Subject: Switch for our medium-voltage drive

Hello,

We build medium-voltage motor drives and need a gate-commutated thyristor switch: a disc-shaped power semiconductor clamped between two water coolers, supplied with its own gate driver as one unit. We will take 5,000 a year and aim to pay about €1,400 each.

The DC link is at 2.5 kV, with peaks to 4 kV. The switch must carry 1.5 kA steadily and turn off 3.5 kA. Our coolers can remove 4 kW from each switch.

The stack is fixed. It needs pole faces 85 mm across and 26 mm apart, each centred on a 3.5 mm pin standing 2.5 mm proud. The clamp gives 40 kN, plus or minus 4 kN. The anode is at the bottom. The coolers reach 55 mm from the pole axis towards the driver. Between the anode side and everything else outside the disc we require 30 mm of creepage and 10 mm through air.

The holder has two M4 fixings, 222 mm apart and 265 mm in front of the pole axis. Their height adjusts to the clamped disc. The whole unit may take up 330 mm in width, 400 mm in length and 65 mm in height, and weigh 3 kg at most, because one fitter draws it out forwards by hand once the stack is discharged and open.

The driver gets an isolated 24 to 40 V DC supply. Command and reply run over two 1 mm plastic fibres at 650 nm. The locked cabinet holds dry air at -25 to 50 °C. Exposed plastics must meet UL 94 V-0.

Regards,
Drives purchasing

**Design reasoning**

**What turning off 3.5 kA demands**

The gate must take over the whole load current in about a microsecond, so that the wafer stops as a transistor and does not turn off in patches. I run the gate from a 20 V capacitor bank, below the supply's 24 V minimum, so a step-down stage is enough. The gate loop may then have 20 V × 1 µs / 3,500 A = 5.7 nH.

A twisted pair from driver to disc has about 0.5 nH per mm. Even 100 mm of it is 50 nH and needs 9 µs. The driver board therefore surrounds the disc, and the gate comes out all round. Two copper planes as wide as the board's 166 mm tongue, at most its 2 mm thickness apart, add 1.26 × 2/166 = 0.015 nH per mm, or 1.5 nH per 100 mm.

**30 mm of creepage in a 26 mm disc**

A plain ceramic wall cannot give 30 mm inside this height, so the wall needs ribs. The next choice is the height of the gate terminal. Placed halfway, it would leave two walls of about 10.5 mm. Two ribs fit there and give about 23 mm, which is too little.

Gate and cathode differ by only 20 V, so I put the terminal high, 19 mm above the anode face. The lower alumina insulator is then 16.5 mm tall. Its three ribs each add about 6.2 mm of surface: 16.5 + 3 × 6.2 = 35 mm. The upper ceramic needs only 4.6 mm. The disc hangs through a 122 mm window in the board.

**Pressing on silicon**

The wafer is a bought chip, 91 × 0.5 mm, rated 4.5 kV and 4 kA, with a gate ring on a 47 mm diameter. Copper poles carry current and heat to both coolers. Copper directly on silicon would rub as it warms: about 14 ppm/K × 42 mm × 100 K = 0.06 mm at the edge. Loose molybdenum buffers lie between them, 2 mm thick on the anode side and 2.8 mm on the cathode side.

The cathode buffer is a disc and a separate ring, with the gate contact between them. They share the clamp force, so they are lapped as a pair to within 0.001 mm. The cathode pole has a ring groove for the gate parts and twelve slots for their leads. That leaves 3,830 mm² of land on the buffers, and 44 kN gives 11.5 MPa there.

A disc spring in the groove presses a nickel contact ring on the gate with about 300 N. The ring's land is 0.6 mm wide: 300 N / 89 mm² = 3.4 MPa. A stamped copper spider takes the current out to the terminal. PTFE sleeves and sleeving and a mica washer keep it from the pole.

**A seal that lets the poles move**

The clamp force must not pass through the ceramic. Each pole is brazed into a flange of 0.5 mm copper with a bead that flexes. Oxygen-free copper is used because it brazes without becoming brittle. The lid closes last, by a cold weld on lips of 60 mm radius. These stand 3.5 mm outside the ribs to leave room for the dies. No heat reaches the wafer, and the capsule is filled with nitrogen.

**Joining disc and board**

Soldering would mean heating about 1 kg of copper in the poles. I use sixteen M3 screws on a 68 mm radius, with conical washers that follow any settling. Eight squeeze a gate finger to the board through a rigid PPS pad. The eight between them squeeze a copper spacer under the cathode flange. Outgoing and return current thus lie side by side round the whole disc. The screws thread into two stainless half rings, 4 mm thick, whose tops stay 1.3 mm below the pole face.

**The bank and its supply**

Thirty-three capacitors of 1,500 µF make 49.5 mF. If the gate draws 3,500 A for 5 µs, the bank drops 17.5 mC / 49.5 mF = 0.35 V. Many cans in parallel also keep resistance and inductance low. MOSFETs on the board, not drawn here, share the current. Three 63 V capacitors buffer the input. Polycarbonate strips glued over the rows stop the cans from shaking.

Two step-down regulators lose 4.5 W together. They sit on a finned aluminium sink with about 0.026 m² of surface. At 8 W/m²K it runs some 22 K above the air. A sawn rail ties the sink to the board and spares the regulators' leads.

**One frame for grip, stiffness and lugs**

The board is 292 mm wide and carries 36 tall cans, so it needs a stiffener. It also needs a handle, two lugs and a hanger for the sink. Milling all this in one piece means a 292 × 213 × 38 mm block, mostly turned into chips. The price aim and 5,000 a year favour one moulding in flame-retardant glass-filled PA6. It is a T of crossbar and spine, screwed to the board at seven points. Its nose is tied to one half ring and stops 65 mm from the axis, clear of the cooler.

**Processes at 5,000 a year**

- The flanges, gate terminal, gate lead and spacers are stamped from copper; the flanges' holes are pierced after forming.
- Poles are turned. The cathode pole is also milled, so its slots are open-ended. Both are lapped after brazing, with stock left on the faces.
- Ceramics are pressed, fired and ground, which asks for round ribs and flat braze faces.
- Frame and pads are injection moulded, with draft and no undercuts.
- The sink is die-cast, with tapered fins.
- Half rings, weld ring and buffers are laser-cut. The half rings are then drilled and tapped, and the buffers are lapped, with stock left on both faces.

Bought parts are the wafer, sleeving, capacitors, chokes, regulators, screws and washers, and, not drawn here, the board's MOSFETs, chips, supply header and fibre ports.

**Order of assembly**

1. Braze the housing and the lid.
2. Put the spring, seat, mica and sleeved gate lead in the groove, and weld the lead to the terminal.
3. Add the sleeves, contact ring, cathode buffers, wafer and anode buffer. Cold-weld the lid in nitrogen.
4. Push in the gate pads, each held by a dab of glue.
5. Solder the board, fit the sink with its regulators, solder their leads and glue on the strips.
6. Screw the nose half ring to the frame. Its screw comes from below and is buried afterwards.
7. Lower the capsule into the board, add the other half ring and the frame, then tighten the ring, frame and sink screws.

**Check against the brief**

- 2.5 kV link, 4 kV peaks: within the chip's 4.5 kV rating; the complete unit is to be tested.
- 3.5 kA turn-off: the chip is rated 4 kA; the gate loop's inductance is to be tested.
- 1.5 kA: the unit is rated for a steady 1.7 kA, but the chip's temperature isn't shown. It must be worked out from all losses and the coolers' water temperature.
- 4 kW: to be tested. A steady 1.7 kA loses 3.3 kW, which leaves 0.7 kW for the switching losses. To work these out I need the drive's switching frequency from the buyer.
- Stack: met, with 85 mm faces, 26 mm apart, and pin holes 3.6 mm wide and 3 mm deep.
- Clamp force: 11.5 MPa at the most loaded land at 44 kN, where annealed copper bears at least 30 MPa. For the wafer it isn't shown: its maker must confirm 36 to 44 kN.
- Creepage: met, 35 mm. Air: met, 13 mm from the anode lip to the nearest screw head.
- Cooler reach of 55 mm: met, with the nose at 65 mm.
- Holder: met, with slots for M4 at 222 mm spacing, 265 mm from the axis.
- Size: met, 292 × 357.5 × 59 mm.
- Mass: about 2.7 kg estimated; to be weighed.
- Drawing out by hand: the crossbar is the grip; to be tried in the cabinet.
- Supply and fibres: to be tested over 24 to 40 V.
- -25 to 50 °C: to be tested. The capacitors are rated to 105 °C.
- V-0: frame and strips are V-0 grades; the gate pads, board laminate and bought parts are to be confirmed.
- Price: not costed. The single moulded frame, stamped copper parts and cast sink serve it.

I accept two trade-offs and leave one risk open. The cathode buffers must stay matched pairs. Gate and cathode parts lie as little as 0.5 mm apart in places, which suits 20 V but leaves no room for loose debris. That is the open risk: the assembly order still needs a cleaning step and a gate-to-cathode insulation check before the lid is welded. The sealed capsule cannot be repaired, so the unit is changed whole.

design.py (build123d, millimetres) builds the pieces and their assembly, and ends with product, the parts list, where each made piece names the folder of its shop programs. Its other words: joins: how the copies of a body hold; flexible: thin and springy; order: each copy with the way it comes from, and how far; show: about six seconds of the product at work; stands: false if it is held, hung or bolted down; mounted: what a wall, door or bench holds; part_of: the larger machine; in_place: wound, tied or threaded where it sits; yearly: how many are made in a year; spec: the ratings, loads, sizes and flows of such a product; tools: tool points with their payload; fills: oil, gas, sand, potting or vacuum in a vessel, not drawn.

FILE: design.py
"""IGCT, 4.5 kV 4 kA: a press-pack thyristor capsule, cathode up, screwed into its gate unit."""
from build123d import *


# Poles
HEIGHT, FACE_D = 26, 85  # press-pack disc, pole face 85, 26 high, for a 3.5 centring pin
PIN_D, PIN_DEPTH = 3.6, 3
HEAD_D, HEAD_H, HEAD_CHAMFER = 88, 1.5, 0.8
POLE_D, ANODE_H = 84, 9.5
GROOVE_R, GROOVE_W, GROOVE_DEPTH = 23.5, 7, 4.25  # over the wafer's gate ring
SPOKES, SLOT_W, SLOT_DEPTH = 12, 3.5, 2.7  # passages for the gate lead

# Inside the capsule
WAFER_D, WAFER_T = 91, 0.5
RIM_D, RIM_H = 96, 8  # reaches over both poles, 1 clear of the fired ceramic
ANODE_BUFFER_T, CATHODE_BUFFER_T = 2, 2.8  # the cathode's spreads the pressure over the slots
BUFFER_GAP = 7.4  # between the cathode's disc and ring, 0.3 clear of each sleeve
CONTACT_W, CONTACT_H, CONTACT_CHAMFER = 3, 4.5, 1.2  # a land of 0.6, pressed with 3.4 MPa
LEAD_T, LEAD_W, SPOKE_W, SPOKE_R = 0.35, 5, 2.5, 48
CRANK_R, CRANK_W = 44.2, 2  # a crank in each spoke takes up its growth with heat
SLEEVING_R, SLEEVING_L, SLEEVING_T = 35, 15, 0.25
MICA_T, MICA_W, SEAT_T = 0.5, 6.6, 0.5
SPRING_IN_R, SPRING_R, SPRING_T, SPRING_FREE = 22.5, 26.7, 0.8, 1.6  # 1.2 high as fitted, 300 N
PLAY = 0.1

# Housing
SHEET, BEND_R, FLANGE_IN_R = 0.5, 1.25, POLE_D / 2 + PLAY
BEAD_R, BEAD_W, BEAD_DEPTH = 46, 2.8, 0.9
STEP_RS, STEP_W = (57, 61.5), 1.4
NOTCH_W, NOTCH_R, NOTCH_L = 3, 60.5, 9
BORE_R, WALL_R, RIB_R = 49, 52.5, 56.5
WELD_R = 60  # the lips stand clear of the ribs for the dies of the cold weld
RIBS, RIB_T, RIB_PITCH, RIB_MIDDLE = 3, 2.4, 4.2, 7.5  # 35 of creepage
TERMINAL_T, LIP_R, TERMINAL_R = 0.4, 46, 60
FINGER_W, FINGER_R, FINGER_HOLE_D = 20, 71.5, 4.8  # 0.9 clear of its screw, which is at the cathode's potential

# Clamp: the screws take turns, one through a gate finger and its pad, the next through a cathode spacer
RING_R, RING_IN_R, RING_T, RING_GAP = 72, 63.5, 4, 2
SCREWS, SCREW_R, SPARE_HOLE_D = 16, 68, 2.5
SPACER_T, SPACER_W, PAD_IN_R = 1.2, 16, 62
M3, M3_CLEAR, WASHER_T = 3, 3.4, 0.6

# Board: its origin is the capsule's axis
BOARD_T, BOARD_W, BOARD_BACK, BOARD_FRONT = 2, 292, -80, -265
TONGUE_W, SHOULDER_Y, TONGUE_R, TONGUE_END, WINDOW_D = 166, 36, 79, 71, 2 * WELD_R + 2
PLUG_EAR_X, PLUG_EAR_W, PLUG_EAR_Y = 136, 16, -269
GUIDE_HOLES = [(121, -83.5, 2.5), (121, -91.5, 4), (121, -122, 4), (141, -88, 2), (77, 28, 2)]  # x, y, d, on both sides
PROBE_AT, TOOLING_AT = (-141, -166), (141, -166)
REGULATOR_X, REGULATOR_EAR_W = 66, 15
TO220_W, TO220_T, TO220_TAB, TO220_HOLE_Z, TO220_ROW, TO220_PINS, TO220_PITCH = 10, 4.4, 1.3, 15, 3.15, 5, 1.7  # TO-220-5
LEAD_HOLE_D, LEAD_D, LEAD_L = 1.2, 0.8, 3.5

# Capacitors stand in rows under strips: x of the first, row, count, pitch
CAP_D, CAP_H, CAP_LEADS, ROW_Y, ROW_PITCH = 16, 25, 7.5, -142, 17.7
CLOSE, WIDE = 17, 18.5
CAP_ROWS = [(-32.5, 0, 2, CLOSE), (15.5, 0, 2, CLOSE), (-49.5, 1, 3, CLOSE), (15.5, 1, 3, CLOSE), (-83.5, 2, 5, CLOSE), (15.5, 2, 5, CLOSE),
            (-108, 3, 2, WIDE), (-34.5, 3, 2, WIDE), (-108, 4, 2, WIDE), (-34.5, 4, 2, WIDE), (16, 4, 2, WIDE), (16, 3, 3, WIDE), (71.5, 3, 3, WIDE)]
STRIP_T, STRIP_W, STRIP_DISC_D = 1, 10.5, 14.5
BLOCK, BLOCK_ATS, CHOKE_LEADS = (27, 13.5, 23), [(89.5, -212.5), (60.5, -212.5)], 15
POT, POT_AT = (28, 22, CAP_H + STRIP_T), (-58.5, -202)
TIE, TIE_ANGLE, TIE_ATS = (20, 4), 38, [(-59.5, -188), (-43, -204.5)]

# Frame: drawn on the board's top face
FRAME_H, END_H, END_X, WALL, RIB, DRAFT = 37, 33, 86, 2.4, 1.5, 0.5
FLOOR_Z = 13  # room for the connectors
BAR_Y, BAR_W, RIB_XS = -243, 28, (0, 35, 69, 102, 132)  # where the ribs meet each other and the walls, in turn
SPINE_W, SPINE_TIP, SPINE_ROOT, TIP_H = 12, -72.5, -241.5, 23
SPINE_RIB_Y, SPINE_RIB_PITCH, SPINE_RIBS = -99, 33.5, 4
NOSE_W, NOSE_Y, NOSE_H = 8, -65, 14
NOSE_SCREW, NOSE_CLEAR, NOSE_SINK_D, NOSE_PILOT = (2.9, 9.5, 5.5), 3.2, 5.9, (2.4, 6.5)  # from below, through the half ring
GUSSET, TAB_W, TAB_END_W, TAB_END = 21, 95, 88, -277.5
EYE_X, EYE_W, EYE_END, EYE_Y, EYE_SLOT, EYE_DEPTH = 111, 23, -272, -265, (9, 4.5), 10  # slots for M4
SPINE_BOSS_YS, BAR_BOSS_XS, BAR_BOSS_Y, BOSS_D, PILOT_D = (-84, -149, -216), (-136, -88, 88, 136), -237, 7.4, 2.8
FRAME_SCREW_ATS = [(0, y) for y in SPINE_BOSS_YS] + [(x, BAR_BOSS_Y) for x in BAR_BOSS_XS]
FRAME_HOLE_D = 4.3  # takes up the frame's shrinkage

# Heat sink: its origin is the foot of its back face
SINK_Y, SINK_W, SINK_BASE, SINK_DEPTH = -272, 181, 4, 13.5
FINS, FIN_ROOT, FIN_PITCH = 16, 2.5, 11
FIN_DRAFT, SINK_DRAFT = 3, 1.5  # die-cast, being too short to be sawn from a profile this wide
SINK_SCREW_X, SINK_SCREW_Y, SINK_BOSS_D, SINK_TAP_DEPTH = 16.5, -3, 7, 9
RAIL_L, RAIL_W, RAIL_H, RAIL_SCREW_X, FOOT_SCREW_X = 54, 12, 8, 22, 12  # ties the sink to the board and spares the regulators' leads

# Levels above the anode face
BOARD_Z = 19
SINK_Z = 14  # level with the screw heads under the board: 14 of air to the anode's plane
WAFER_Z = ANODE_H + ANODE_BUFFER_T
BUFFER_Z = WAFER_Z + WAFER_T
CATHODE_H = HEIGHT - BUFFER_Z - CATHODE_BUFFER_T
LEAD_Z = BUFFER_Z + CONTACT_H
MICA_Z = LEAD_Z + LEAD_T
INSULATOR_Z = HEAD_H + 2 * SHEET
GATE_CERAMIC_H = HEIGHT - HEAD_H - SHEET - BOARD_Z - TERMINAL_T
RING_Z = BOARD_Z + SPACER_T + SHEET
SINK_H = BOARD_Z + FRAME_H - WALL - SINK_Z
REGULATOR_Y = SINK_Y + TO220_ROW
SCREW_START = 180 / SCREWS
FINGERS, FINGER_START, SPACER_START = SCREWS // 2, SCREW_START, 3 * SCREW_START
CAP_ATS = [(x + k * pitch, ROW_Y - row * ROW_PITCH) for x, row, count, pitch in CAP_ROWS for k in range(count)]
FOOT_SCREW_ATS = [(side * FOOT_SCREW_X, SINK_Y + RAIL_W / 2) for side in (-1, 1)]
SINK_BACK_HOLES = [(side * x, BOARD_Z + z) for x, z in ((REGULATOR_X, TO220_HOLE_Z), (RAIL_SCREW_X, RAIL_H / 2)) for side in (1, -1)]
PLAIN_HOLES = [(side * x, y, d) for x, y, d in GUIDE_HOLES for side in (-1, 1)] + [(*TOOLING_AT, 2)]
PLAIN_HOLES += [(*at, FRAME_HOLE_D) for at in FRAME_SCREW_ATS] + [(*at, M3_CLEAR) for at in FOOT_SCREW_ATS]
INPUT_CAPS = 3  # the last row buffers the supply; the others are the 20 V bank
UP = (Align.CENTER, Align.CENTER, Align.MIN)
DOWN = (Align.CENTER, Align.CENTER, Align.MAX)


def ring(inner_r, outer_r, height):
    with BuildPart() as part:
        with BuildSketch():
            Circle(outer_r)
            if inner_r:
                Circle(inner_r, mode=Mode.SUBTRACT)
        extrude(amount=height)
    return part.part


def pole(height):
    """A copper pole, contact face at z = 0; the flange is brazed behind its head."""
    with BuildPart() as part:
        with BuildSketch(Plane.XZ):
            Polygon((PIN_D / 2, 0), (FACE_D / 2, 0), (HEAD_D / 2, HEAD_CHAMFER), (HEAD_D / 2, HEAD_H), (POLE_D / 2, HEAD_H),
                    (POLE_D / 2, height), (0, height), (0, PIN_DEPTH + 0.3 * PIN_D), (PIN_D / 2, PIN_DEPTH), align=None)
        revolve(axis=Axis.Z)
    return part.part


def make_anode_pole():
    return pole(ANODE_H)


def make_cathode_pole():
    with BuildPart() as part:
        add(pole(CATHODE_H))
        with BuildSketch(Plane.XY.offset(CATHODE_H)):
            Circle(GROOVE_R + GROOVE_W / 2)
            Circle(GROOVE_R - GROOVE_W / 2, mode=Mode.SUBTRACT)
        extrude(amount=-GROOVE_DEPTH, mode=Mode.SUBTRACT)
        with Locations((0, 0, CATHODE_H)), PolarLocations(GROOVE_R, SPOKES):
            Box(POLE_D / 2, SLOT_W, SLOT_DEPTH, align=(Align.MIN, Align.CENTER, Align.MAX), mode=Mode.SUBTRACT)
    return part.part


def flange_line(cathode, inner_r, outer_r):
    """Middle of a flange's sheet: a bead that flexes, and on the cathode two steps down to the board."""
    z = SHEET / 2
    points = [(inner_r, z), (BEAD_R - BEAD_W / 2, z), (BEAD_R, z + BEAD_DEPTH), (BEAD_R + BEAD_W / 2, z)]
    step = (HEIGHT - HEAD_H - RING_Z) / len(STEP_RS)
    for r in STEP_RS if cathode else ():
        points += [(r - STEP_W / 2, z), (r + STEP_W / 2, z + step)]
        z += step
    with BuildLine(Plane.XZ) as line:
        FilletPolyline(*points, (outer_r, z), radius=BEND_R)
    return line.line


def pressed(line, thickness):
    """A round pressing of even thickness about its middle line."""
    with BuildPart() as part:
        with BuildSketch(Plane.XZ):
            trace(Plane.XZ.to_local_coords(line).edges(), line_width=thickness)
            split(bisect_by=Plane.YZ)
        revolve(axis=Axis.Z)
    return part.part


def make_anode_flange():
    return pressed(flange_line(False, FLANGE_IN_R, WELD_R), SHEET)


def make_cathode_flange():
    with BuildPart() as part:
        add(pressed(flange_line(True, FLANGE_IN_R, RING_R), SHEET))
        with PolarLocations(SCREW_R, SCREWS, SCREW_START):
            Hole(M3_CLEAR / 2)
        with Locations((0, -NOTCH_R)):  # index notch
            Box(NOTCH_W, NOTCH_L, HEIGHT, mode=Mode.SUBTRACT)
    return part.part


def make_weld_ring():
    return ring(BORE_R, WELD_R, SHEET)


def make_insulator():
    with BuildPart() as part:
        with BuildSketch(Plane.XZ) as section:
            with Locations((BORE_R, 0)):
                Rectangle(WALL_R - BORE_R, BOARD_Z - INSULATOR_Z, align=Align.MIN)
            with Locations(((BORE_R + RIB_R) / 2, RIB_MIDDLE)), GridLocations(0, RIB_PITCH, 1, RIBS):
                SlotOverall(RIB_R - BORE_R - PLAY, RIB_T)
            fillet(section.vertices().filter_by_position(Axis.X, WALL_R - PLAY, WALL_R + PLAY).sort_by(Axis.Y)[1:-1], 0.8)
        revolve(axis=Axis.Z)
    return part.part


def make_gate_ceramic():
    return ring(BORE_R, WALL_R, GATE_CERAMIC_H)


def make_gate_terminal():  # pins through its holes and the flange's line it up for brazing
    with BuildPart() as part:
        with BuildSketch() as sketch:
            Circle(TERMINAL_R)
            with PolarLocations(FINGER_R - FINGER_W / 2, FINGERS, FINGER_START):
                Rectangle(FINGER_W, FINGER_W)
            Circle(FINGER_R, mode=Mode.INTERSECT)
            fillet(sketch.vertices(), 0.8)
            Circle(LIP_R, mode=Mode.SUBTRACT)
            with PolarLocations(SCREW_R, FINGERS, FINGER_START):
                Circle(FINGER_HOLE_D / 2, mode=Mode.SUBTRACT)
        extrude(amount=TERMINAL_T)
    return part.part


def make_gate_pad():  # carries a screw's force to its gate finger and insulates that from the flange; two spacers locate it
    with BuildPart() as part:
        with BuildSketch() as sketch:
            Polygon((0, 0), *[polar(2 * RING_R, side * 180 / FINGERS) for side in (-1, 1)], align=None)
            offset(amount=-SPACER_W / 2 - 2 * PLAY)
            Circle(RING_R, mode=Mode.INTERSECT)
            Circle(PAD_IN_R, mode=Mode.SUBTRACT)
            fillet(sketch.vertices(), 0.8)
            with Locations((SCREW_R, 0)):
                Circle(M3_CLEAR / 2, mode=Mode.SUBTRACT)
        extrude(amount=SPACER_T - TERMINAL_T, taper=2 * DRAFT)
    return part.part


def make_cathode_spacer():  # brazed under the flange, it carries the gate's return current to the board
    with BuildPart() as part:
        with BuildSketch() as sketch:
            Circle(RING_R)
            Circle(RING_IN_R, mode=Mode.SUBTRACT)
            with Locations((SCREW_R, 0)):
                Rectangle(SPACER_W, SPACER_W, mode=Mode.INTERSECT)
                fillet(sketch.vertices(), 0.8)
                Circle(M3_CLEAR / 2, mode=Mode.SUBTRACT)
        extrude(amount=SPACER_T)
    return part.part


def make_half_ring():
    with BuildPart() as part:
        add(ring(RING_IN_R, RING_R, RING_T))
        with PolarLocations(SCREW_R, SCREWS, SCREW_START):
            Hole(M3 / 2)
        with PolarLocations(SCREW_R, 4, 45):
            Hole(SPARE_HOLE_D / 2)
        split(bisect_by=Plane.XZ.offset(-RING_GAP / 2), keep=Keep.BOTTOM)
    return part.part


def make_nose_half_ring():  # countersunk from below for the screw in the frame's nose
    with BuildPart() as part:
        add(make_half_ring())
        with Locations(facing_down(0)), Locations((0, SCREW_R)):
            CounterSinkHole(NOSE_CLEAR / 2, NOSE_SINK_D / 2, counter_sink_angle=90)
    return part.part


def spider(tip_r):
    with BuildSketch() as sketch:
        Circle(GROOVE_R + LEAD_W / 2)
        with PolarLocations(tip_r, SPOKES):
            Rectangle(tip_r - GROOVE_R, SPOKE_W, align=(Align.MAX, Align.CENTER))
        fillet(sketch.vertices(), 0.5)
        Circle(GROOVE_R - LEAD_W / 2, mode=Mode.SUBTRACT)
    return sketch.sketch


def lead_line(inner_r, outer_r):
    """Middle of the gate lead's sheet, cranked from the contact ring up to the terminal's lip."""
    low, high = LEAD_T / 2, BOARD_Z - LEAD_Z - LEAD_T / 2
    with BuildLine(Plane.XZ) as line:
        FilletPolyline((inner_r, low), (CRANK_R - CRANK_W / 2, low), (CRANK_R + CRANK_W / 2, high), (outer_r, high), radius=BEND_R)
    return line.line


def make_gate_lead():
    with BuildPart() as part:
        add(pressed(lead_line(LEAD_W, SPOKE_R + 1), LEAD_T))
        extrude(spider(SPOKE_R), amount=HEIGHT, both=True, mode=Mode.INTERSECT)
    return part.part


def make_contact_ring():
    with BuildPart() as part:
        add(ring(GROOVE_R - CONTACT_W / 2, GROOVE_R + CONTACT_W / 2, CONTACT_H))
        chamfer(part.edges().group_by(Axis.Z)[0], CONTACT_CHAMFER)
    return part.part


def make_inner_sleeve():
    return ring(GROOVE_R - GROOVE_W / 2 + PLAY, GROOVE_R - CONTACT_W / 2 - PLAY, CONTACT_H - PLAY)


def make_outer_sleeve():
    return ring(GROOVE_R + CONTACT_W / 2 + PLAY, GROOVE_R + GROOVE_W / 2 - PLAY, CONTACT_H - PLAY)


def make_mica_washer():
    return ring(GROOVE_R - MICA_W / 2, GROOVE_R + MICA_W / 2, MICA_T)


def make_spring_seat():  # keeps the spring's edge off the mica
    return ring(GROOVE_R - MICA_W / 2, GROOVE_R + CONTACT_W / 2, SEAT_T)


def spring_line(inner_r, outer_r):
    slope = (SPRING_FREE - SPRING_T) / (SPRING_R - SPRING_IN_R)
    with BuildLine(Plane.XZ) as line:
        Line(*[(r, SPRING_T / 2 + (r - SPRING_IN_R) * slope) for r in (inner_r, outer_r)])
    return line.line


def make_gate_spring():  # disc spring, drawn at its free height
    with BuildPart() as part:
        add(pressed(spring_line(SPRING_IN_R, SPRING_R + 1), SPRING_T))
        Cylinder(SPRING_R, HEIGHT, mode=Mode.INTERSECT)  # trimmed after coning
    return part.part


def make_anode_buffer():
    return ring(0, POLE_D / 2, ANODE_BUFFER_T)


def make_cathode_buffer_disc():  # shares the clamp force with its ring: lapped as a pair, equally thick within 0.001
    return ring(0, GROOVE_R - BUFFER_GAP / 2, CATHODE_BUFFER_T)


def make_cathode_buffer_ring():  # lapped and kept with its disc
    return ring(GROOVE_R + BUFFER_GAP / 2, POLE_D / 2, CATHODE_BUFFER_T)


def make_wafer_rim():  # centres the wafer on the cathode pole, and the buffers and the anode pole on the wafer
    with BuildPart() as part:
        with Locations((0, 0, (WAFER_T - RIM_H) / 2)):
            add(ring(POLE_D / 2 + PLAY, RIM_D / 2, RIM_H))
        fillet(part.edges().filter_by(GeomType.CIRCLE), 0.5)
        add(make_wafer(), mode=Mode.SUBTRACT)
    return part.part


def make_board():
    with BuildPart() as part:
        with BuildSketch():
            Circle(TONGUE_R)
            split(bisect_by=Plane.XZ.offset(-TONGUE_END))
            for x, width, front, back, corner in [(0, BOARD_W, BOARD_FRONT, BOARD_BACK, 4), (0, TONGUE_W, BOARD_FRONT, SHOULDER_Y, 4), (PLUG_EAR_X, PLUG_EAR_W, PLUG_EAR_Y, BAR_Y, 2),
                                                  *[(x, width, SINK_Y + 0.5, BAR_Y, 1) for x, width in ((-REGULATOR_X, REGULATOR_EAR_W), (0, RAIL_L), (REGULATOR_X, REGULATOR_EAR_W))]]:
                with Locations((x, (front + back) / 2)):
                    RectangleRounded(width, back - front, corner)
            offset(amount=1)
            offset(amount=-1)  # the router's radius in the inside corners
            Circle(WINDOW_D / 2, mode=Mode.SUBTRACT)
            for x, y, d in board_holes():
                with Locations((x, y)):
                    Circle(d / 2, mode=Mode.SUBTRACT)
        extrude(amount=BOARD_T)
    return part.part


def board_holes():
    holes = [*PLAIN_HOLES, (*PROBE_AT, M3_CLEAR)]
    holes += [(*polar(SCREW_R, SCREW_START + k * 360 / SCREWS), M3_CLEAR) for k in range(SCREWS)]
    holes += [(x, y + side * CAP_LEADS / 2, LEAD_HOLE_D) for x, y in CAP_ATS for side in (-1, 1)]
    holes += [(x + side * CHOKE_LEADS / 2, y, LEAD_HOLE_D) for x, y in [*BLOCK_ATS, POT_AT] for side in (-1, 1)]
    holes += [(side * REGULATOR_X + (k - TO220_PINS // 2) * TO220_PITCH, REGULATOR_Y, 1.1) for side in (-1, 1) for k in range(TO220_PINS)]
    return holes


def strip(count, pitch):
    """Glued over a row of capacitors, it keeps them from shaking."""
    with BuildPart() as part:
        with BuildSketch() as sketch:
            Rectangle((count - 1) * pitch, STRIP_W)
            with GridLocations(pitch, 0, count, 1):
                Circle(STRIP_DISC_D / 2)
            fillet(sketch.vertices().filter_by(lambda v: abs(abs(v.Y) - STRIP_W / 2) < PLAY), 2)
        extrude(amount=STRIP_T)
    return part.part


def make_strip_2():
    return strip(2, CLOSE)


def make_strip_3():
    return strip(3, CLOSE)


def make_strip_5():
    return strip(5, CLOSE)


def make_wide_strip_2():
    return strip(2, WIDE)


def make_wide_strip_3():
    return strip(3, WIDE)


def make_choke_tie():
    with BuildPart() as part:
        with BuildSketch():
            SlotOverall(*TIE)
        extrude(amount=STRIP_T)
    return part.part


def facing_down(z):
    return Plane((0, 0, z), x_dir=(-1, 0, 0), z_dir=(0, 0, -1))


def frame_plan(inset):
    """The T of crossbar and spine."""
    with BuildSketch() as plan:
        with Locations((0, BAR_Y)):
            RectangleRounded(BOARD_W - 2 * inset, BAR_W - 2 * inset, 1)
        with Locations((0, (SPINE_TIP + BAR_Y) / 2)):
            RectangleRounded(SPINE_W - 2 * inset, SPINE_TIP - BAR_Y - 2 * inset, 1)
    return plan.sketch


def frame_pockets():
    """The rooms between the ribs: diamonds and triangles in the crossbar, a ladder in the spine."""
    a, b, c, d, e = RIB_XS
    h, end, spine = (width / 2 - WALL + RIB / 2 for width in (BAR_W, BOARD_W, SPINE_W))
    cells = [[(a, 0), (b, -h), (c, 0), (b, h)], [(c, 0), (d, -h), (e, 0), (d, h)],
             [(a, 0), (a, -h), (b, -h)], [(b, -h), (c, -h), (c, 0)], [(c, 0), (c, -h), (d, -h)], [(d, -h), (end, -h), (end, 0), (e, 0)],
             [(spine, spine * h / b), (b, h), (spine, h)], [(b, h), (c, 0), (d, h)], [(d, h), (e, 0), (end, 0), (end, h)]]
    with BuildSketch() as pockets:
        for cell in cells:
            with BuildSketch():
                Polygon(*[(x, BAR_Y + y) for x, y in cell], align=None)
                offset(amount=-RIB / 2 - 0.8, kind=Kind.INTERSECTION)
                offset(amount=0.8)
        mirror(about=Plane.YZ)
        ribs = [SPINE_TIP - WALL] + [SPINE_RIB_Y - k * SPINE_RIB_PITCH for k in range(SPINE_RIBS)] + [SPINE_ROOT]
        for back, front in zip(ribs, ribs[1:]):
            with Locations((0, (back + front) / 2)):
                RectangleRounded(2 * spine - RIB, back - front - RIB, 3.4 if front == SPINE_ROOT else 0.8)
    return pockets.faces()


def above_frame():
    """What lies over the frame's top edges: the ends are lower, and the spine falls to its nose."""
    far = 400
    with BuildPart() as part:
        with BuildSketch(Plane.XZ):
            Polygon((-far, far), (-far, END_H), (-END_X - 1, END_H), (-END_X, FRAME_H), (END_X, FRAME_H), (END_X + 1, END_H), (far, END_H), (far, far), align=None)
        extrude(amount=far, both=True)
        with BuildSketch(Plane.YZ):
            crest = SPINE_RIB_Y - (SPINE_RIBS - 1) * SPINE_RIB_PITCH
            Polygon((crest, FRAME_H), (SPINE_TIP - 1.2, TIP_H), (SPINE_TIP - 0.3, NOSE_H), (far, NOSE_H), (far, FRAME_H), align=None)
        extrude(amount=far, both=True)
    return part.part


def make_frame():
    front, back = BAR_Y - BAR_W / 2, BAR_Y + BAR_W / 2
    with BuildPart() as part:
        with BuildSketch(facing_down(FRAME_H)):
            add(frame_plan(0))
        extrude(amount=FRAME_H, taper=DRAFT)
        for pocket in frame_pockets():
            with BuildSketch(facing_down(FRAME_H)):
                add(pocket)
            extrude(amount=FRAME_H - FLOOR_Z - WALL, taper=DRAFT, mode=Mode.SUBTRACT)
        with BuildSketch() as underside:  # hollow below the floor and open to the front
            add(frame_plan(WALL))
            with Locations((0, front)):
                Rectangle(BOARD_W - 2 * WALL, BAR_W)
            with Locations(*FRAME_SCREW_ATS[:len(SPINE_BOSS_YS)]):
                Rectangle(SPINE_W, BOSS_D, mode=Mode.SUBTRACT)
        extrude(amount=FLOOR_Z, taper=DRAFT, mode=Mode.SUBTRACT)
        with BuildSketch(facing_down(FLOOR_Z)):
            with Locations(*FRAME_SCREW_ATS[len(SPINE_BOSS_YS):]):
                Circle(BOSS_D / 2)
        extrude(amount=FLOOR_Z, taper=DRAFT)
        with BuildSketch():
            with Locations(*FRAME_SCREW_ATS):
                Circle(PILOT_D / 2)
        extrude(amount=FLOOR_Z, taper=DRAFT / 2, mode=Mode.SUBTRACT)
        add(above_frame(), mode=Mode.SUBTRACT)
        with BuildSketch(facing_down(FRAME_H)):  # gussets, and the tab that holds the heat sink
            x = SPINE_W / 2
            Polygon((x - 1, back - 1), (x + GUSSET + 1, back - 1), (x - 1, back + GUSSET + 1), align=None)
            mirror(about=Plane.YZ)
            Polygon((-TAB_W / 2, front + 1), (-TAB_END_W / 2, TAB_END), (TAB_END_W / 2, TAB_END), (TAB_W / 2, front + 1), align=None)
            with Locations((0, TAB_END)), GridLocations(2 * SINK_SCREW_X, 0, 2, 1):
                SlotCenterToCenter(2 * (SINK_Y + SINK_SCREW_Y - TAB_END), M3_CLEAR, rotation=90, mode=Mode.SUBTRACT)
        extrude(amount=WALL)
        with Locations((0, (front + TAB_END) / 2, FRAME_H)), GridLocations(RIB_XS[1], 0, 3, 1):
            Box(RIB, front - TAB_END - 2, 0.5, align=UP)
        seat = RING_Z + RING_T - BOARD_Z
        with BuildSketch(facing_down(NOSE_H)):  # the nose sits on the half ring
            with Locations((0, NOSE_Y)):
                RectangleRounded(NOSE_W, NOSE_Y - SPINE_TIP + 1.5, 1, align=(Align.CENTER, Align.MAX))
        extrude(amount=NOSE_H - seat, taper=DRAFT)
        with BuildSketch(Plane.XY.offset(seat)):
            with Locations((0, -SCREW_R)):
                Circle(NOSE_PILOT[0] / 2)
        extrude(amount=NOSE_PILOT[1], taper=DRAFT / 2, mode=Mode.SUBTRACT)
        with BuildSketch(facing_down(END_H)) as lugs:  # mounting lugs with slotted sleeves
            with Locations((0, EYE_END)), GridLocations(2 * EYE_X, 0, 2, 1):
                Rectangle(EYE_W, front + 1 - EYE_END, align=(Align.CENTER, Align.MIN))
            fillet(lugs.vertices().group_by(Axis.Y)[0], 7)
        extrude(amount=WALL)
        for grow, mode in (2 * WALL, Mode.ADD), (0, Mode.SUBTRACT):
            with BuildSketch(facing_down(END_H)) as sleeves:
                with Locations((0, EYE_Y)), GridLocations(2 * EYE_X, 0, 2, 1):
                    SlotOverall(EYE_SLOT[0] + grow, EYE_SLOT[1] + grow)
            extrude(amount=EYE_DEPTH, taper=DRAFT if grow else -DRAFT, mode=mode)
            extrude(sleeves.sketch, amount=-RIB, mode=mode)
    return part.part


def sink_casting():
    with BuildPart() as part:
        with BuildSketch() as section:
            Rectangle(SINK_W, SINK_BASE, align=(Align.CENTER, Align.MAX))
            with Locations((0, -SINK_BASE)), GridLocations(FIN_PITCH, 0, FINS, 1):
                Trapezoid(FIN_ROOT, SINK_DEPTH - SINK_BASE, 90 - FIN_DRAFT, rotation=180, align=(Align.CENTER, Align.MIN))
            with Locations((0, -SINK_BASE + 0.2)), GridLocations(2 * SINK_SCREW_X, 0, 2, 1):
                Circle(SINK_BOSS_D / 2)
            fillet(section.vertices().filter_by_position(Axis.Y, -SINK_BASE - SINK_BOSS_D / 2, -1), 0.8)
            fillet(section.vertices().filter_by_position(Axis.Y, -SINK_DEPTH - PLAY, -SINK_DEPTH + PLAY), 0.6)
        extrude(amount=SINK_H)
        with BuildSketch(Plane.XZ):
            Rectangle(SINK_W, SINK_H, align=(Align.CENTER, Align.MIN))
        extrude(amount=SINK_DEPTH + 1, taper=SINK_DRAFT, mode=Mode.INTERSECT)
    return part.part


def make_heat_sink():
    with BuildPart() as part:
        add(sink_casting())
        with Locations((0, SINK_SCREW_Y, SINK_H)), GridLocations(2 * SINK_SCREW_X, 0, 2, 1):
            Hole(M3 / 2, SINK_TAP_DEPTH)
        with Locations(Plane.XZ), Locations(*[(x, z - SINK_Z) for x, z in SINK_BACK_HOLES]):
            Hole(M3 / 2)
    return part.part


def make_sink_rail():
    with BuildPart() as part:
        Box(RAIL_L, RAIL_W, RAIL_H)
        with GridLocations(2 * FOOT_SCREW_X, 0, 2, 1):
            Hole(M3 / 2)
        with Locations(Plane.XZ), GridLocations(2 * RAIL_SCREW_X, 0, 2, 1):
            Hole(M3_CLEAR / 2)
    return part.part


# Bought parts
def make_wafer():  # its bevel, gate ring and cathode segments, microns high, are left out
    return ring(0, WAFER_D / 2, WAFER_T)


def make_sleeving():  # lies flat on a spoke, and guides it in its slot
    with BuildPart() as part:
        with BuildSketch(Plane.YZ):
            RectangleRounded(SPOKE_W + 2 * SLEEVING_T, LEAD_T + 2 * SLEEVING_T, SLEEVING_T)
            Rectangle(SPOKE_W, LEAD_T, mode=Mode.SUBTRACT)
        extrude(amount=SLEEVING_L / 2, both=True)
    return part.part


def make_capacitor():
    with BuildPart() as part:
        Cylinder(CAP_D / 2, CAP_H, align=UP)
        fillet(part.edges().filter_by(GeomType.CIRCLE), 0.7)
        with GridLocations(0, CAP_LEADS, 1, 2):
            Cylinder(LEAD_D / 2, LEAD_L, align=DOWN)
    return part.part


def choke(size, corner):  # wound to order on a ferrite core; only its outside is drawn
    with BuildPart() as part:
        Box(*size, align=UP)
        chamfer(part.edges().filter_by(Axis.Z), corner)
        with GridLocations(CHOKE_LEADS, 0, 2, 1):
            Cylinder(0.5, LEAD_L, align=DOWN)
    return part.part


def make_regulator():
    """TO-220, the back of its tab at y = 0."""
    with BuildPart() as part:
        with Locations((0, 0, 2.2)):
            Box(TO220_W, TO220_T, 9.2, align=(Align.CENTER, Align.MIN, Align.MIN))
            Box(TO220_W, TO220_TAB, 15.6, align=(Align.CENTER, Align.MIN, Align.MIN))
        with Locations(Plane.XZ), Locations((0, TO220_HOLE_Z)):
            Hole(1.85)
        with Locations((0, TO220_ROW, -LEAD_L)), GridLocations(TO220_PITCH, 0, TO220_PINS, 1):
            Box(0.8, 0.5, LEAD_L + 2.2, align=UP)
    return part.part


def pan_screw(d, length, head_d, head_h):
    with BuildPart() as part:
        Cylinder(head_d / 2, head_h, align=UP)
        fillet(part.edges().sort_by(Axis.Z)[-1], head_h / 2)
        Cylinder(d / 2, length, align=DOWN)
        with Locations((0, 0, head_h)), PolarLocations(0, 2, angular_range=180):
            Box(d, d / 4, head_h / 2, align=DOWN, mode=Mode.SUBTRACT)
    return part.part


def countersunk_screw(d, length, head_d):
    with BuildPart() as part:
        Cone(d / 2, head_d / 2, (head_d - d) / 2, align=DOWN)
        Cylinder(d / 2, length, align=DOWN)
        with PolarLocations(0, 2, angular_range=180):
            Box(d, d / 4, d / 3, align=DOWN, mode=Mode.SUBTRACT)
    return part.part


if __name__ == "__main__":
    over = Rot(0, 180, 0)
    pad, spacer, sleeving = make_gate_pad(), make_cathode_spacer(), make_sleeving()
    capacitor, block_choke, tie, regulator = make_capacitor(), choke(BLOCK, 0.8), make_choke_tie(), make_regulator()
    washer = ring(1.6, 3.5, WASHER_T)  # DIN 6796 M3, drawn pressed flat
    frame_screw = pan_screw(3.5, 13, 6.6, 2.9)
    under_board = BOARD_Z - BOARD_T
    regulator_seats = [Pos(x, SINK_Y + TO220_TAB, z) * Rot(-90, 0, 0) for x, z in SINK_BACK_HOLES[:2]]
    rail_seats = [Pos(x, SINK_Y + RAIL_W, z) * Rot(-90, 0, 0) for x, z in SINK_BACK_HOLES[2:]]
    foot_seats = [Pos(x, y, under_board) * over for x, y in FOOT_SCREW_ATS]
    ring_seats = [Pos(0, 0, under_board) * place * over for place in PolarLocations(SCREW_R, SCREWS, SCREW_START)]
    sink_seats = [Pos(x, SINK_Y + SINK_SCREW_Y, BOARD_Z + FRAME_H) for x in (-SINK_SCREW_X, SINK_SCREW_X)]

    def on_washers(seats, length):
        screw = pan_screw(M3, length, 5.6, 2.4)
        return [seat * Pos(0, 0, WASHER_T) * screw for seat in seats]

    def on_rows(count, pitch, piece):
        return [Pos(x + (n - 1) * p / 2, ROW_Y - row * ROW_PITCH, BOARD_Z + CAP_H) * piece for x, row, n, p in CAP_ROWS if (n, p) == (count, pitch)]

    assembly = Compound(children=[
        Pos(0, 0, 0) * make_anode_pole(),  # Anode pole-1
        Pos(0, 0, HEAD_H) * make_anode_flange(),  # Anode flange-1
        Pos(0, 0, HEAD_H + SHEET) * make_weld_ring(),  # Weld ring-1
        Pos(0, 0, INSULATOR_Z) * make_insulator(),  # Insulator-1
        Pos(0, 0, BOARD_Z) * make_gate_terminal(),  # Gate terminal-1
        Pos(0, 0, BOARD_Z + TERMINAL_T) * make_gate_ceramic(),  # Gate ceramic-1
        Pos(0, 0, HEIGHT - HEAD_H) * over * make_cathode_flange(),  # Cathode flange-1
        Pos(0, 0, HEIGHT) * over * make_cathode_pole(),  # Cathode pole-1
        Pos(0, 0, ANODE_H) * make_anode_buffer(),  # Anode buffer-1
        Pos(0, 0, WAFER_Z) * make_wafer(),  # Wafer-1
        Pos(0, 0, WAFER_Z) * make_wafer_rim(),  # Wafer rim-1
        Pos(0, 0, BUFFER_Z) * make_cathode_buffer_disc(),  # Cathode buffer disc-1
        Pos(0, 0, BUFFER_Z) * make_cathode_buffer_ring(),  # Cathode buffer ring-1
        Pos(0, 0, BUFFER_Z) * make_contact_ring(),  # Contact ring-1
        Pos(0, 0, BUFFER_Z) * make_inner_sleeve(),  # Inner sleeve-1
        Pos(0, 0, BUFFER_Z) * make_outer_sleeve(),  # Outer sleeve-1
        Pos(0, 0, LEAD_Z) * make_gate_lead(),  # Gate lead-1
        *[Pos(0, 0, LEAD_Z + LEAD_T / 2) * place * sleeving for place in PolarLocations(SLEEVING_R, SPOKES)],  # Spoke sleeving
        Pos(0, 0, MICA_Z) * make_mica_washer(),  # Mica washer-1
        Pos(0, 0, MICA_Z + MICA_T) * make_spring_seat(),  # Spring seat-1
        Pos(0, 0, MICA_Z + MICA_T + SEAT_T) * make_gate_spring(),  # Gate spring-1
        *[Pos(0, 0, BOARD_Z + TERMINAL_T) * turn * pad for turn in PolarLocations(0, FINGERS, FINGER_START)],  # Gate pad
        *[Pos(0, 0, BOARD_Z) * turn * spacer for turn in PolarLocations(0, FINGERS, SPACER_START)],  # Cathode spacer
        Pos(0, 0, RING_Z) * make_half_ring(),  # Half ring-1
        Pos(0, 0, RING_Z) * Rot(0, 0, 180) * make_nose_half_ring(),  # Nose half ring-1
        Pos(0, -SCREW_R, RING_Z + (NOSE_SINK_D - NOSE_SCREW[2]) / 2) * over * countersunk_screw(*NOSE_SCREW),  # Nose screw-1
        Pos(0, 0, under_board) * make_board(),  # Board-1
        *[seat * washer for seat in regulator_seats + rail_seats + foot_seats + ring_seats + sink_seats],  # Washer
        *on_washers(ring_seats, 8),  # Ring screw
        *[Pos(x, y, BOARD_Z) * capacitor for x, y in CAP_ATS[:-INPUT_CAPS]],  # Bank capacitor
        *[Pos(x, y, BOARD_Z) * capacitor for x, y in CAP_ATS[-INPUT_CAPS:]],  # Input capacitor
        Pos(*BLOCK_ATS[0], BOARD_Z) * block_choke,  # Supply choke-1
        Pos(*BLOCK_ATS[1], BOARD_Z) * block_choke,  # Pulse choke-1
        Pos(*POT_AT, BOARD_Z) * choke(POT, 7),  # Holding choke-1
        *on_rows(2, CLOSE, make_strip_2()),  # Strip 2
        *on_rows(3, CLOSE, make_strip_3()),  # Strip 3
        *on_rows(5, CLOSE, make_strip_5()),  # Strip 5
        *on_rows(2, WIDE, make_wide_strip_2()),  # Wide strip 2
        *on_rows(3, WIDE, make_wide_strip_3()),  # Wide strip 3
        *[Pos(x, y, BOARD_Z + POT[2]) * Rot(0, 0, TIE_ANGLE) * tie for x, y in TIE_ATS],  # Choke tie
        Pos(0, SINK_Y, SINK_Z) * make_heat_sink(),  # Heat sink-1
        Pos(REGULATOR_X, SINK_Y, BOARD_Z) * regulator,  # Switching regulator-1
        Pos(-REGULATOR_X, SINK_Y, BOARD_Z) * regulator,  # Logic regulator-1
        *on_washers(regulator_seats, 6),  # Regulator screw
        Pos(0, SINK_Y + RAIL_W / 2, BOARD_Z + RAIL_H / 2) * make_sink_rail(),  # Sink rail-1
        *on_washers(rail_seats, 16),  # Rail screw
        *on_washers(foot_seats, 8),  # Foot screw
        Pos(0, 0, BOARD_Z) * make_frame(),  # Frame-1
        *[Pos(x, y, under_board) * over * frame_screw for x, y in FRAME_SCREW_ATS],  # Frame screw
        *on_washers(sink_seats, 10),  # Sink screw
    ])


def copies(name, count):
    return [f"{name}-{k + 1}" for k in range(count)]


def made(name, material, finish, **more):
    return {name: {"folder": name.lower().replace(" ", "_"), "material": material, "finish": finish, **more}}


def put(names, way, travel):
    return {"put": names if isinstance(names, list) else [names], "from": way, "travel": travel}


def screw(name, count, way):
    """The next washers, then their screws."""
    return [put([next(WASHERS) for _ in range(count)], way, 20), put(copies(name, count), way, 20)]


ABOVE, BELOW, BEHIND = [0, 0, 1], [0, 0, -1], [0, 1, 0]
WASHERS = iter(copies("Washer", SCREWS + 8))
CAPS = copies("Bank capacitor", len(CAP_ATS) - INPUT_CAPS) + copies("Input capacitor", INPUT_CAPS)
CHOKES, REGULATORS = ["Supply choke-1", "Pulse choke-1", "Holding choke-1"], ["Switching regulator-1", "Logic regulator-1"]
STRIPS = copies("Strip 2", 2) + copies("Strip 3", 2) + copies("Strip 5", 2) + copies("Wide strip 2", 5) + copies("Wide strip 3", 2)
STRIP_OF_CAP = [name for name, row in zip(STRIPS, CAP_ROWS) for _ in range(row[2])]
HOUSING = ["Cathode pole-1", "Cathode flange-1", "Gate ceramic-1", "Gate terminal-1", "Insulator-1", "Weld ring-1"]
PADS, SPACERS = copies("Gate pad", FINGERS), copies("Cathode spacer", FINGERS)

product = {
    "name": "IGCT press-pack with gate unit",
    "yearly": 5000,
    "part_of": "medium-voltage converter",
    "stands": False, "mounted": ["Anode pole-1", "Frame-1"],  # clamped between coolers, and bolted by its lugs
    "pieces": {
        **made("Anode pole", "copper OFHC", "nickel"),
        **made("Cathode pole", "copper OFHC", "nickel"),
        **made("Anode flange", "copper OFHC", "nickel"),
        **made("Cathode flange", "copper OFHC", "nickel"),
        **made("Weld ring", "copper OFHC", "nickel"),
        **made("Insulator", "ceramic Al2O3", "white ceramic"),
        **made("Gate ceramic", "ceramic Al2O3", "white ceramic"),
        **made("Gate terminal", "copper OFHC", "nickel"),
        **made("Gate lead", "copper OFHC", "copper"),
        **made("Contact ring", "nickel alloy 200", "silver"),
        **made("Inner sleeve", "PTFE", "white plastic"),
        **made("Outer sleeve", "PTFE", "white plastic"),
        **made("Mica washer", "mica sheet", "mica sheet"),
        **made("Spring seat", "stainless steel 304", "stainless steel"),
        **made("Gate spring", "stainless steel 420", "stainless steel", flexible=True),
        **made("Anode buffer", "molybdenum", "molybdenum"),
        **made("Cathode buffer disc", "molybdenum", "molybdenum"),
        **made("Cathode buffer ring", "molybdenum", "molybdenum"),
        **made("Wafer rim", "silicone", "#a8261c rubber"),
        **made("Gate pad", "PPS-GF40", "#6b5636 plastic"),
        **made("Cathode spacer", "copper OFHC", "nickel"),
        **made("Half ring", "stainless steel 304", "stainless steel"),
        **made("Nose half ring", "stainless steel 304", "stainless steel"),
        **made("Board", "FR4", "green"),
        **made("Strip 2", "PC V0", "white plastic"),
        **made("Strip 3", "PC V0", "white plastic"),
        **made("Strip 5", "PC V0", "white plastic"),
        **made("Wide strip 2", "PC V0", "white plastic"),
        **made("Wide strip 3", "PC V0", "white plastic"),
        **made("Choke tie", "PC V0", "white plastic"),
        **made("Frame", "PA6-GF30 V0", "black plastic"),
        **made("Heat sink", "aluminium A380", "black paint"),
        **made("Sink rail", "aluminium 6063-T6", "aluminium"),
        "Wafer": {"bought": "GCT chip 4.5 kV 4 kA, 91 x 0.5, gate ring 3 wide on 47, loses 3300 W", "material": "crystal silicon", "finish": "aluminium", "grams": 7.6},
        "Spoke sleeving": {"bought": "PTFE sleeving 1.8 x 0.25, 15 long", "material": "PTFE", "finish": "white plastic", "grams": 0.05, "flexible": True},
        "Bank capacitor": {"bought": "electrolytic capacitor 1500 uF 35 V 105 C, 16 x 25", "finish": "black plastic", "grams": 8},
        "Input capacitor": {"bought": "electrolytic capacitor 680 uF 63 V 105 C, 16 x 25", "finish": "black plastic", "grams": 8},
        "Supply choke": {"bought": "ferrite choke 150 uH 4 A, 27 x 13.5 x 23", "finish": "dark grey plastic", "grams": 25},
        "Pulse choke": {"bought": "ferrite choke 0.22 uH 200 A peak, 27 x 13.5 x 23", "finish": "dark grey plastic", "grams": 25},
        "Holding choke": {"bought": "ferrite pot-core choke 47 uH 8 A, 28 x 22 x 26", "finish": "grey plastic", "grams": 45},
        "Switching regulator": {"bought": "LM2576HVT-ADJ step-down regulator 3 A, TO-220-5, loses 4 W", "finish": "black plastic", "grams": 2},
        "Logic regulator": {"bought": "LM2576HVT-12 step-down regulator 12 V, TO-220-5, loses 0.5 W", "finish": "black plastic", "grams": 2},
        "Washer": {"bought": "DIN 6796 M3 conical spring washer, 3.2 x 7 x 0.6", "material": "spring steel", "finish": "zinc steel", "grams": 0.15},
        "Ring screw": {"bought": "ISO7045 M3x8"},
        "Regulator screw": {"bought": "ISO7045 M3x6"},
        "Rail screw": {"bought": "ISO7045 M3x16"},
        "Foot screw": {"bought": "ISO7045 M3x8"},
        "Sink screw": {"bought": "ISO7045 M3x10"},
        "Frame screw": {"bought": "TAPPING 3.5x13"},
        "Nose screw": {"bought": "ISO 7050 countersunk tapping screw ST2.9 x 9.5", "material": "cold-heading steel C10C", "finish": "zinc steel", "grams": 0.4,
                       "threads": [{"male": True, "d": NOSE_SCREW[0], "pitch": -1.1, "from": [0, 0, -2], "to": [0, 0, -NOSE_SCREW[1]]}]},
    },
    "joins": [
        *[[a, b, "braze"] for a, b in zip(HOUSING, HOUSING[1:])],  # silver-copper eutectic
        *[[name, "Cathode flange-1", "braze"] for name in SPACERS],
        ["Anode pole-1", "Anode flange-1", "braze"],
        ["Gate lead-1", "Gate terminal-1", "weld"],  # a laser spot on each spoke, before the wafer goes in
        ["Anode flange-1", "Weld ring-1", "weld"],  # cold weld between split dies, in a chamber of nitrogen
        ["Wafer rim-1", "Wafer-1", "overmould"],
        *[[name, "Cathode flange-1", "glue"] for name in PADS],  # a dab at the edge holds it until its screw is in
        *[[name, "Board-1", "solder"] for name in CAPS + CHOKES + REGULATORS],
        *[[name, cap, "glue"] for name, cap in zip(STRIP_OF_CAP, CAPS)],  # soft silicone, which gives way to a vent
        *[[name, "Holding choke-1", "glue"] for name in copies("Choke tie", 2)],
        ["Choke tie-1", "Strip 5-1", "glue"], ["Choke tie-2", "Wide strip 2-2", "glue"],
    ],
    "fills": [{"in": "Insulator-1", "of": "nitrogen gas", "litres": 0.04}],
    "order": [
        {"group": "lid", "steps": [{"put": ["Anode pole-1"]}, put("Anode flange-1", ABOVE, 20)]},
        {"group": "wafer", "steps": [{"put": ["Wafer-1"]}, {"put": ["Wafer rim-1"], "in_place": "poured"}]},  # pressed on and cured in a mould
        {"group": "housing", "steps": [{"put": HOUSING[:1]}, *[put(name, BELOW, 30) for name in HOUSING[1:]], put(SPACERS, BELOW, 30)]},
        {"group": "lead", "steps": [{"put": ["Gate lead-1"]}, {"put": copies("Spoke sleeving", SPOKES), "in_place": "threaded"}]},
        {"group": "capsule", "steps": [
            {"put": ["@housing"]},
            *[put(name, BELOW, 30) for name in ("Gate spring-1", "Spring seat-1", "Mica washer-1", "@lead", "Inner sleeve-1", "Outer sleeve-1", "Contact ring-1",
                                                "Cathode buffer disc-1", "Cathode buffer ring-1", "@wafer", "Anode buffer-1", "@lid")],
            *[put(name, [*polar(1, FINGER_START + k * 360 / FINGERS), 0], 20) for k, name in enumerate(PADS)]]},
        {"group": "frame", "steps": [{"put": ["Frame-1"]}, put("Nose half ring-1", BELOW, 20), put("Nose screw-1", BELOW, 20)]},
        {"group": "cooler", "steps": [{"put": ["Heat sink-1"]}, put(REGULATORS, BEHIND, 20), *screw("Regulator screw", 2, BEHIND),  # on thermal paste
                                      put("Sink rail-1", BEHIND, 20), *screw("Rail screw", 2, BEHIND)]},
        {"put": ["Board-1"]},
        put(CAPS + CHOKES, ABOVE, 10),
        put("@cooler", ABOVE, 30),
        *screw("Foot screw", 2, BELOW),  # then the regulators are soldered
        put(STRIPS, ABOVE, 10),
        put(copies("Choke tie", 2), ABOVE, 10),
        put("@capsule", ABOVE, 30),
        put("Half ring-1", ABOVE, 10),
        put("@frame", ABOVE, 45),
        *screw("Ring screw", SCREWS, BELOW),
        put(copies("Frame screw", len(FRAME_SCREW_ATS)), BELOW, 20),
        *screw("Sink screw", 2, ABOVE),
    ],
    "show": [{"light": True, "seconds": 2}, {"light": False, "seconds": 1}, {"light": True, "seconds": 3}],
    "spec": {
        "volts": 4500,  # blocked by the anode; the gate stays within 20 V of the cathode, and the gate unit takes 24 to 40 V
        "amps": 1700, "ka": 32, "watts_lost": 3300,  # steady current, surge for 10 ms, and the loss at that steady current
        "cooling": "water coolers clamped on both poles", "ip": 0, "grams": 2700,  # open, IP00
        "mates": [["Anode pole-1", "disc 85"], ["Cathode pole-1", "disc 85"]],
        "swap": {"pull": [0, -1, 0], "grip": "Frame-1", "live": False, "tools": True},  # once the coolers are spread and their pins are clear
        "loads": [{"on": "Cathode pole-1", "newtons": 40000, "way": BELOW, "at": [0, 0, HEIGHT]}],  # spread over the face, and taken by the anode's cooler
    },
}
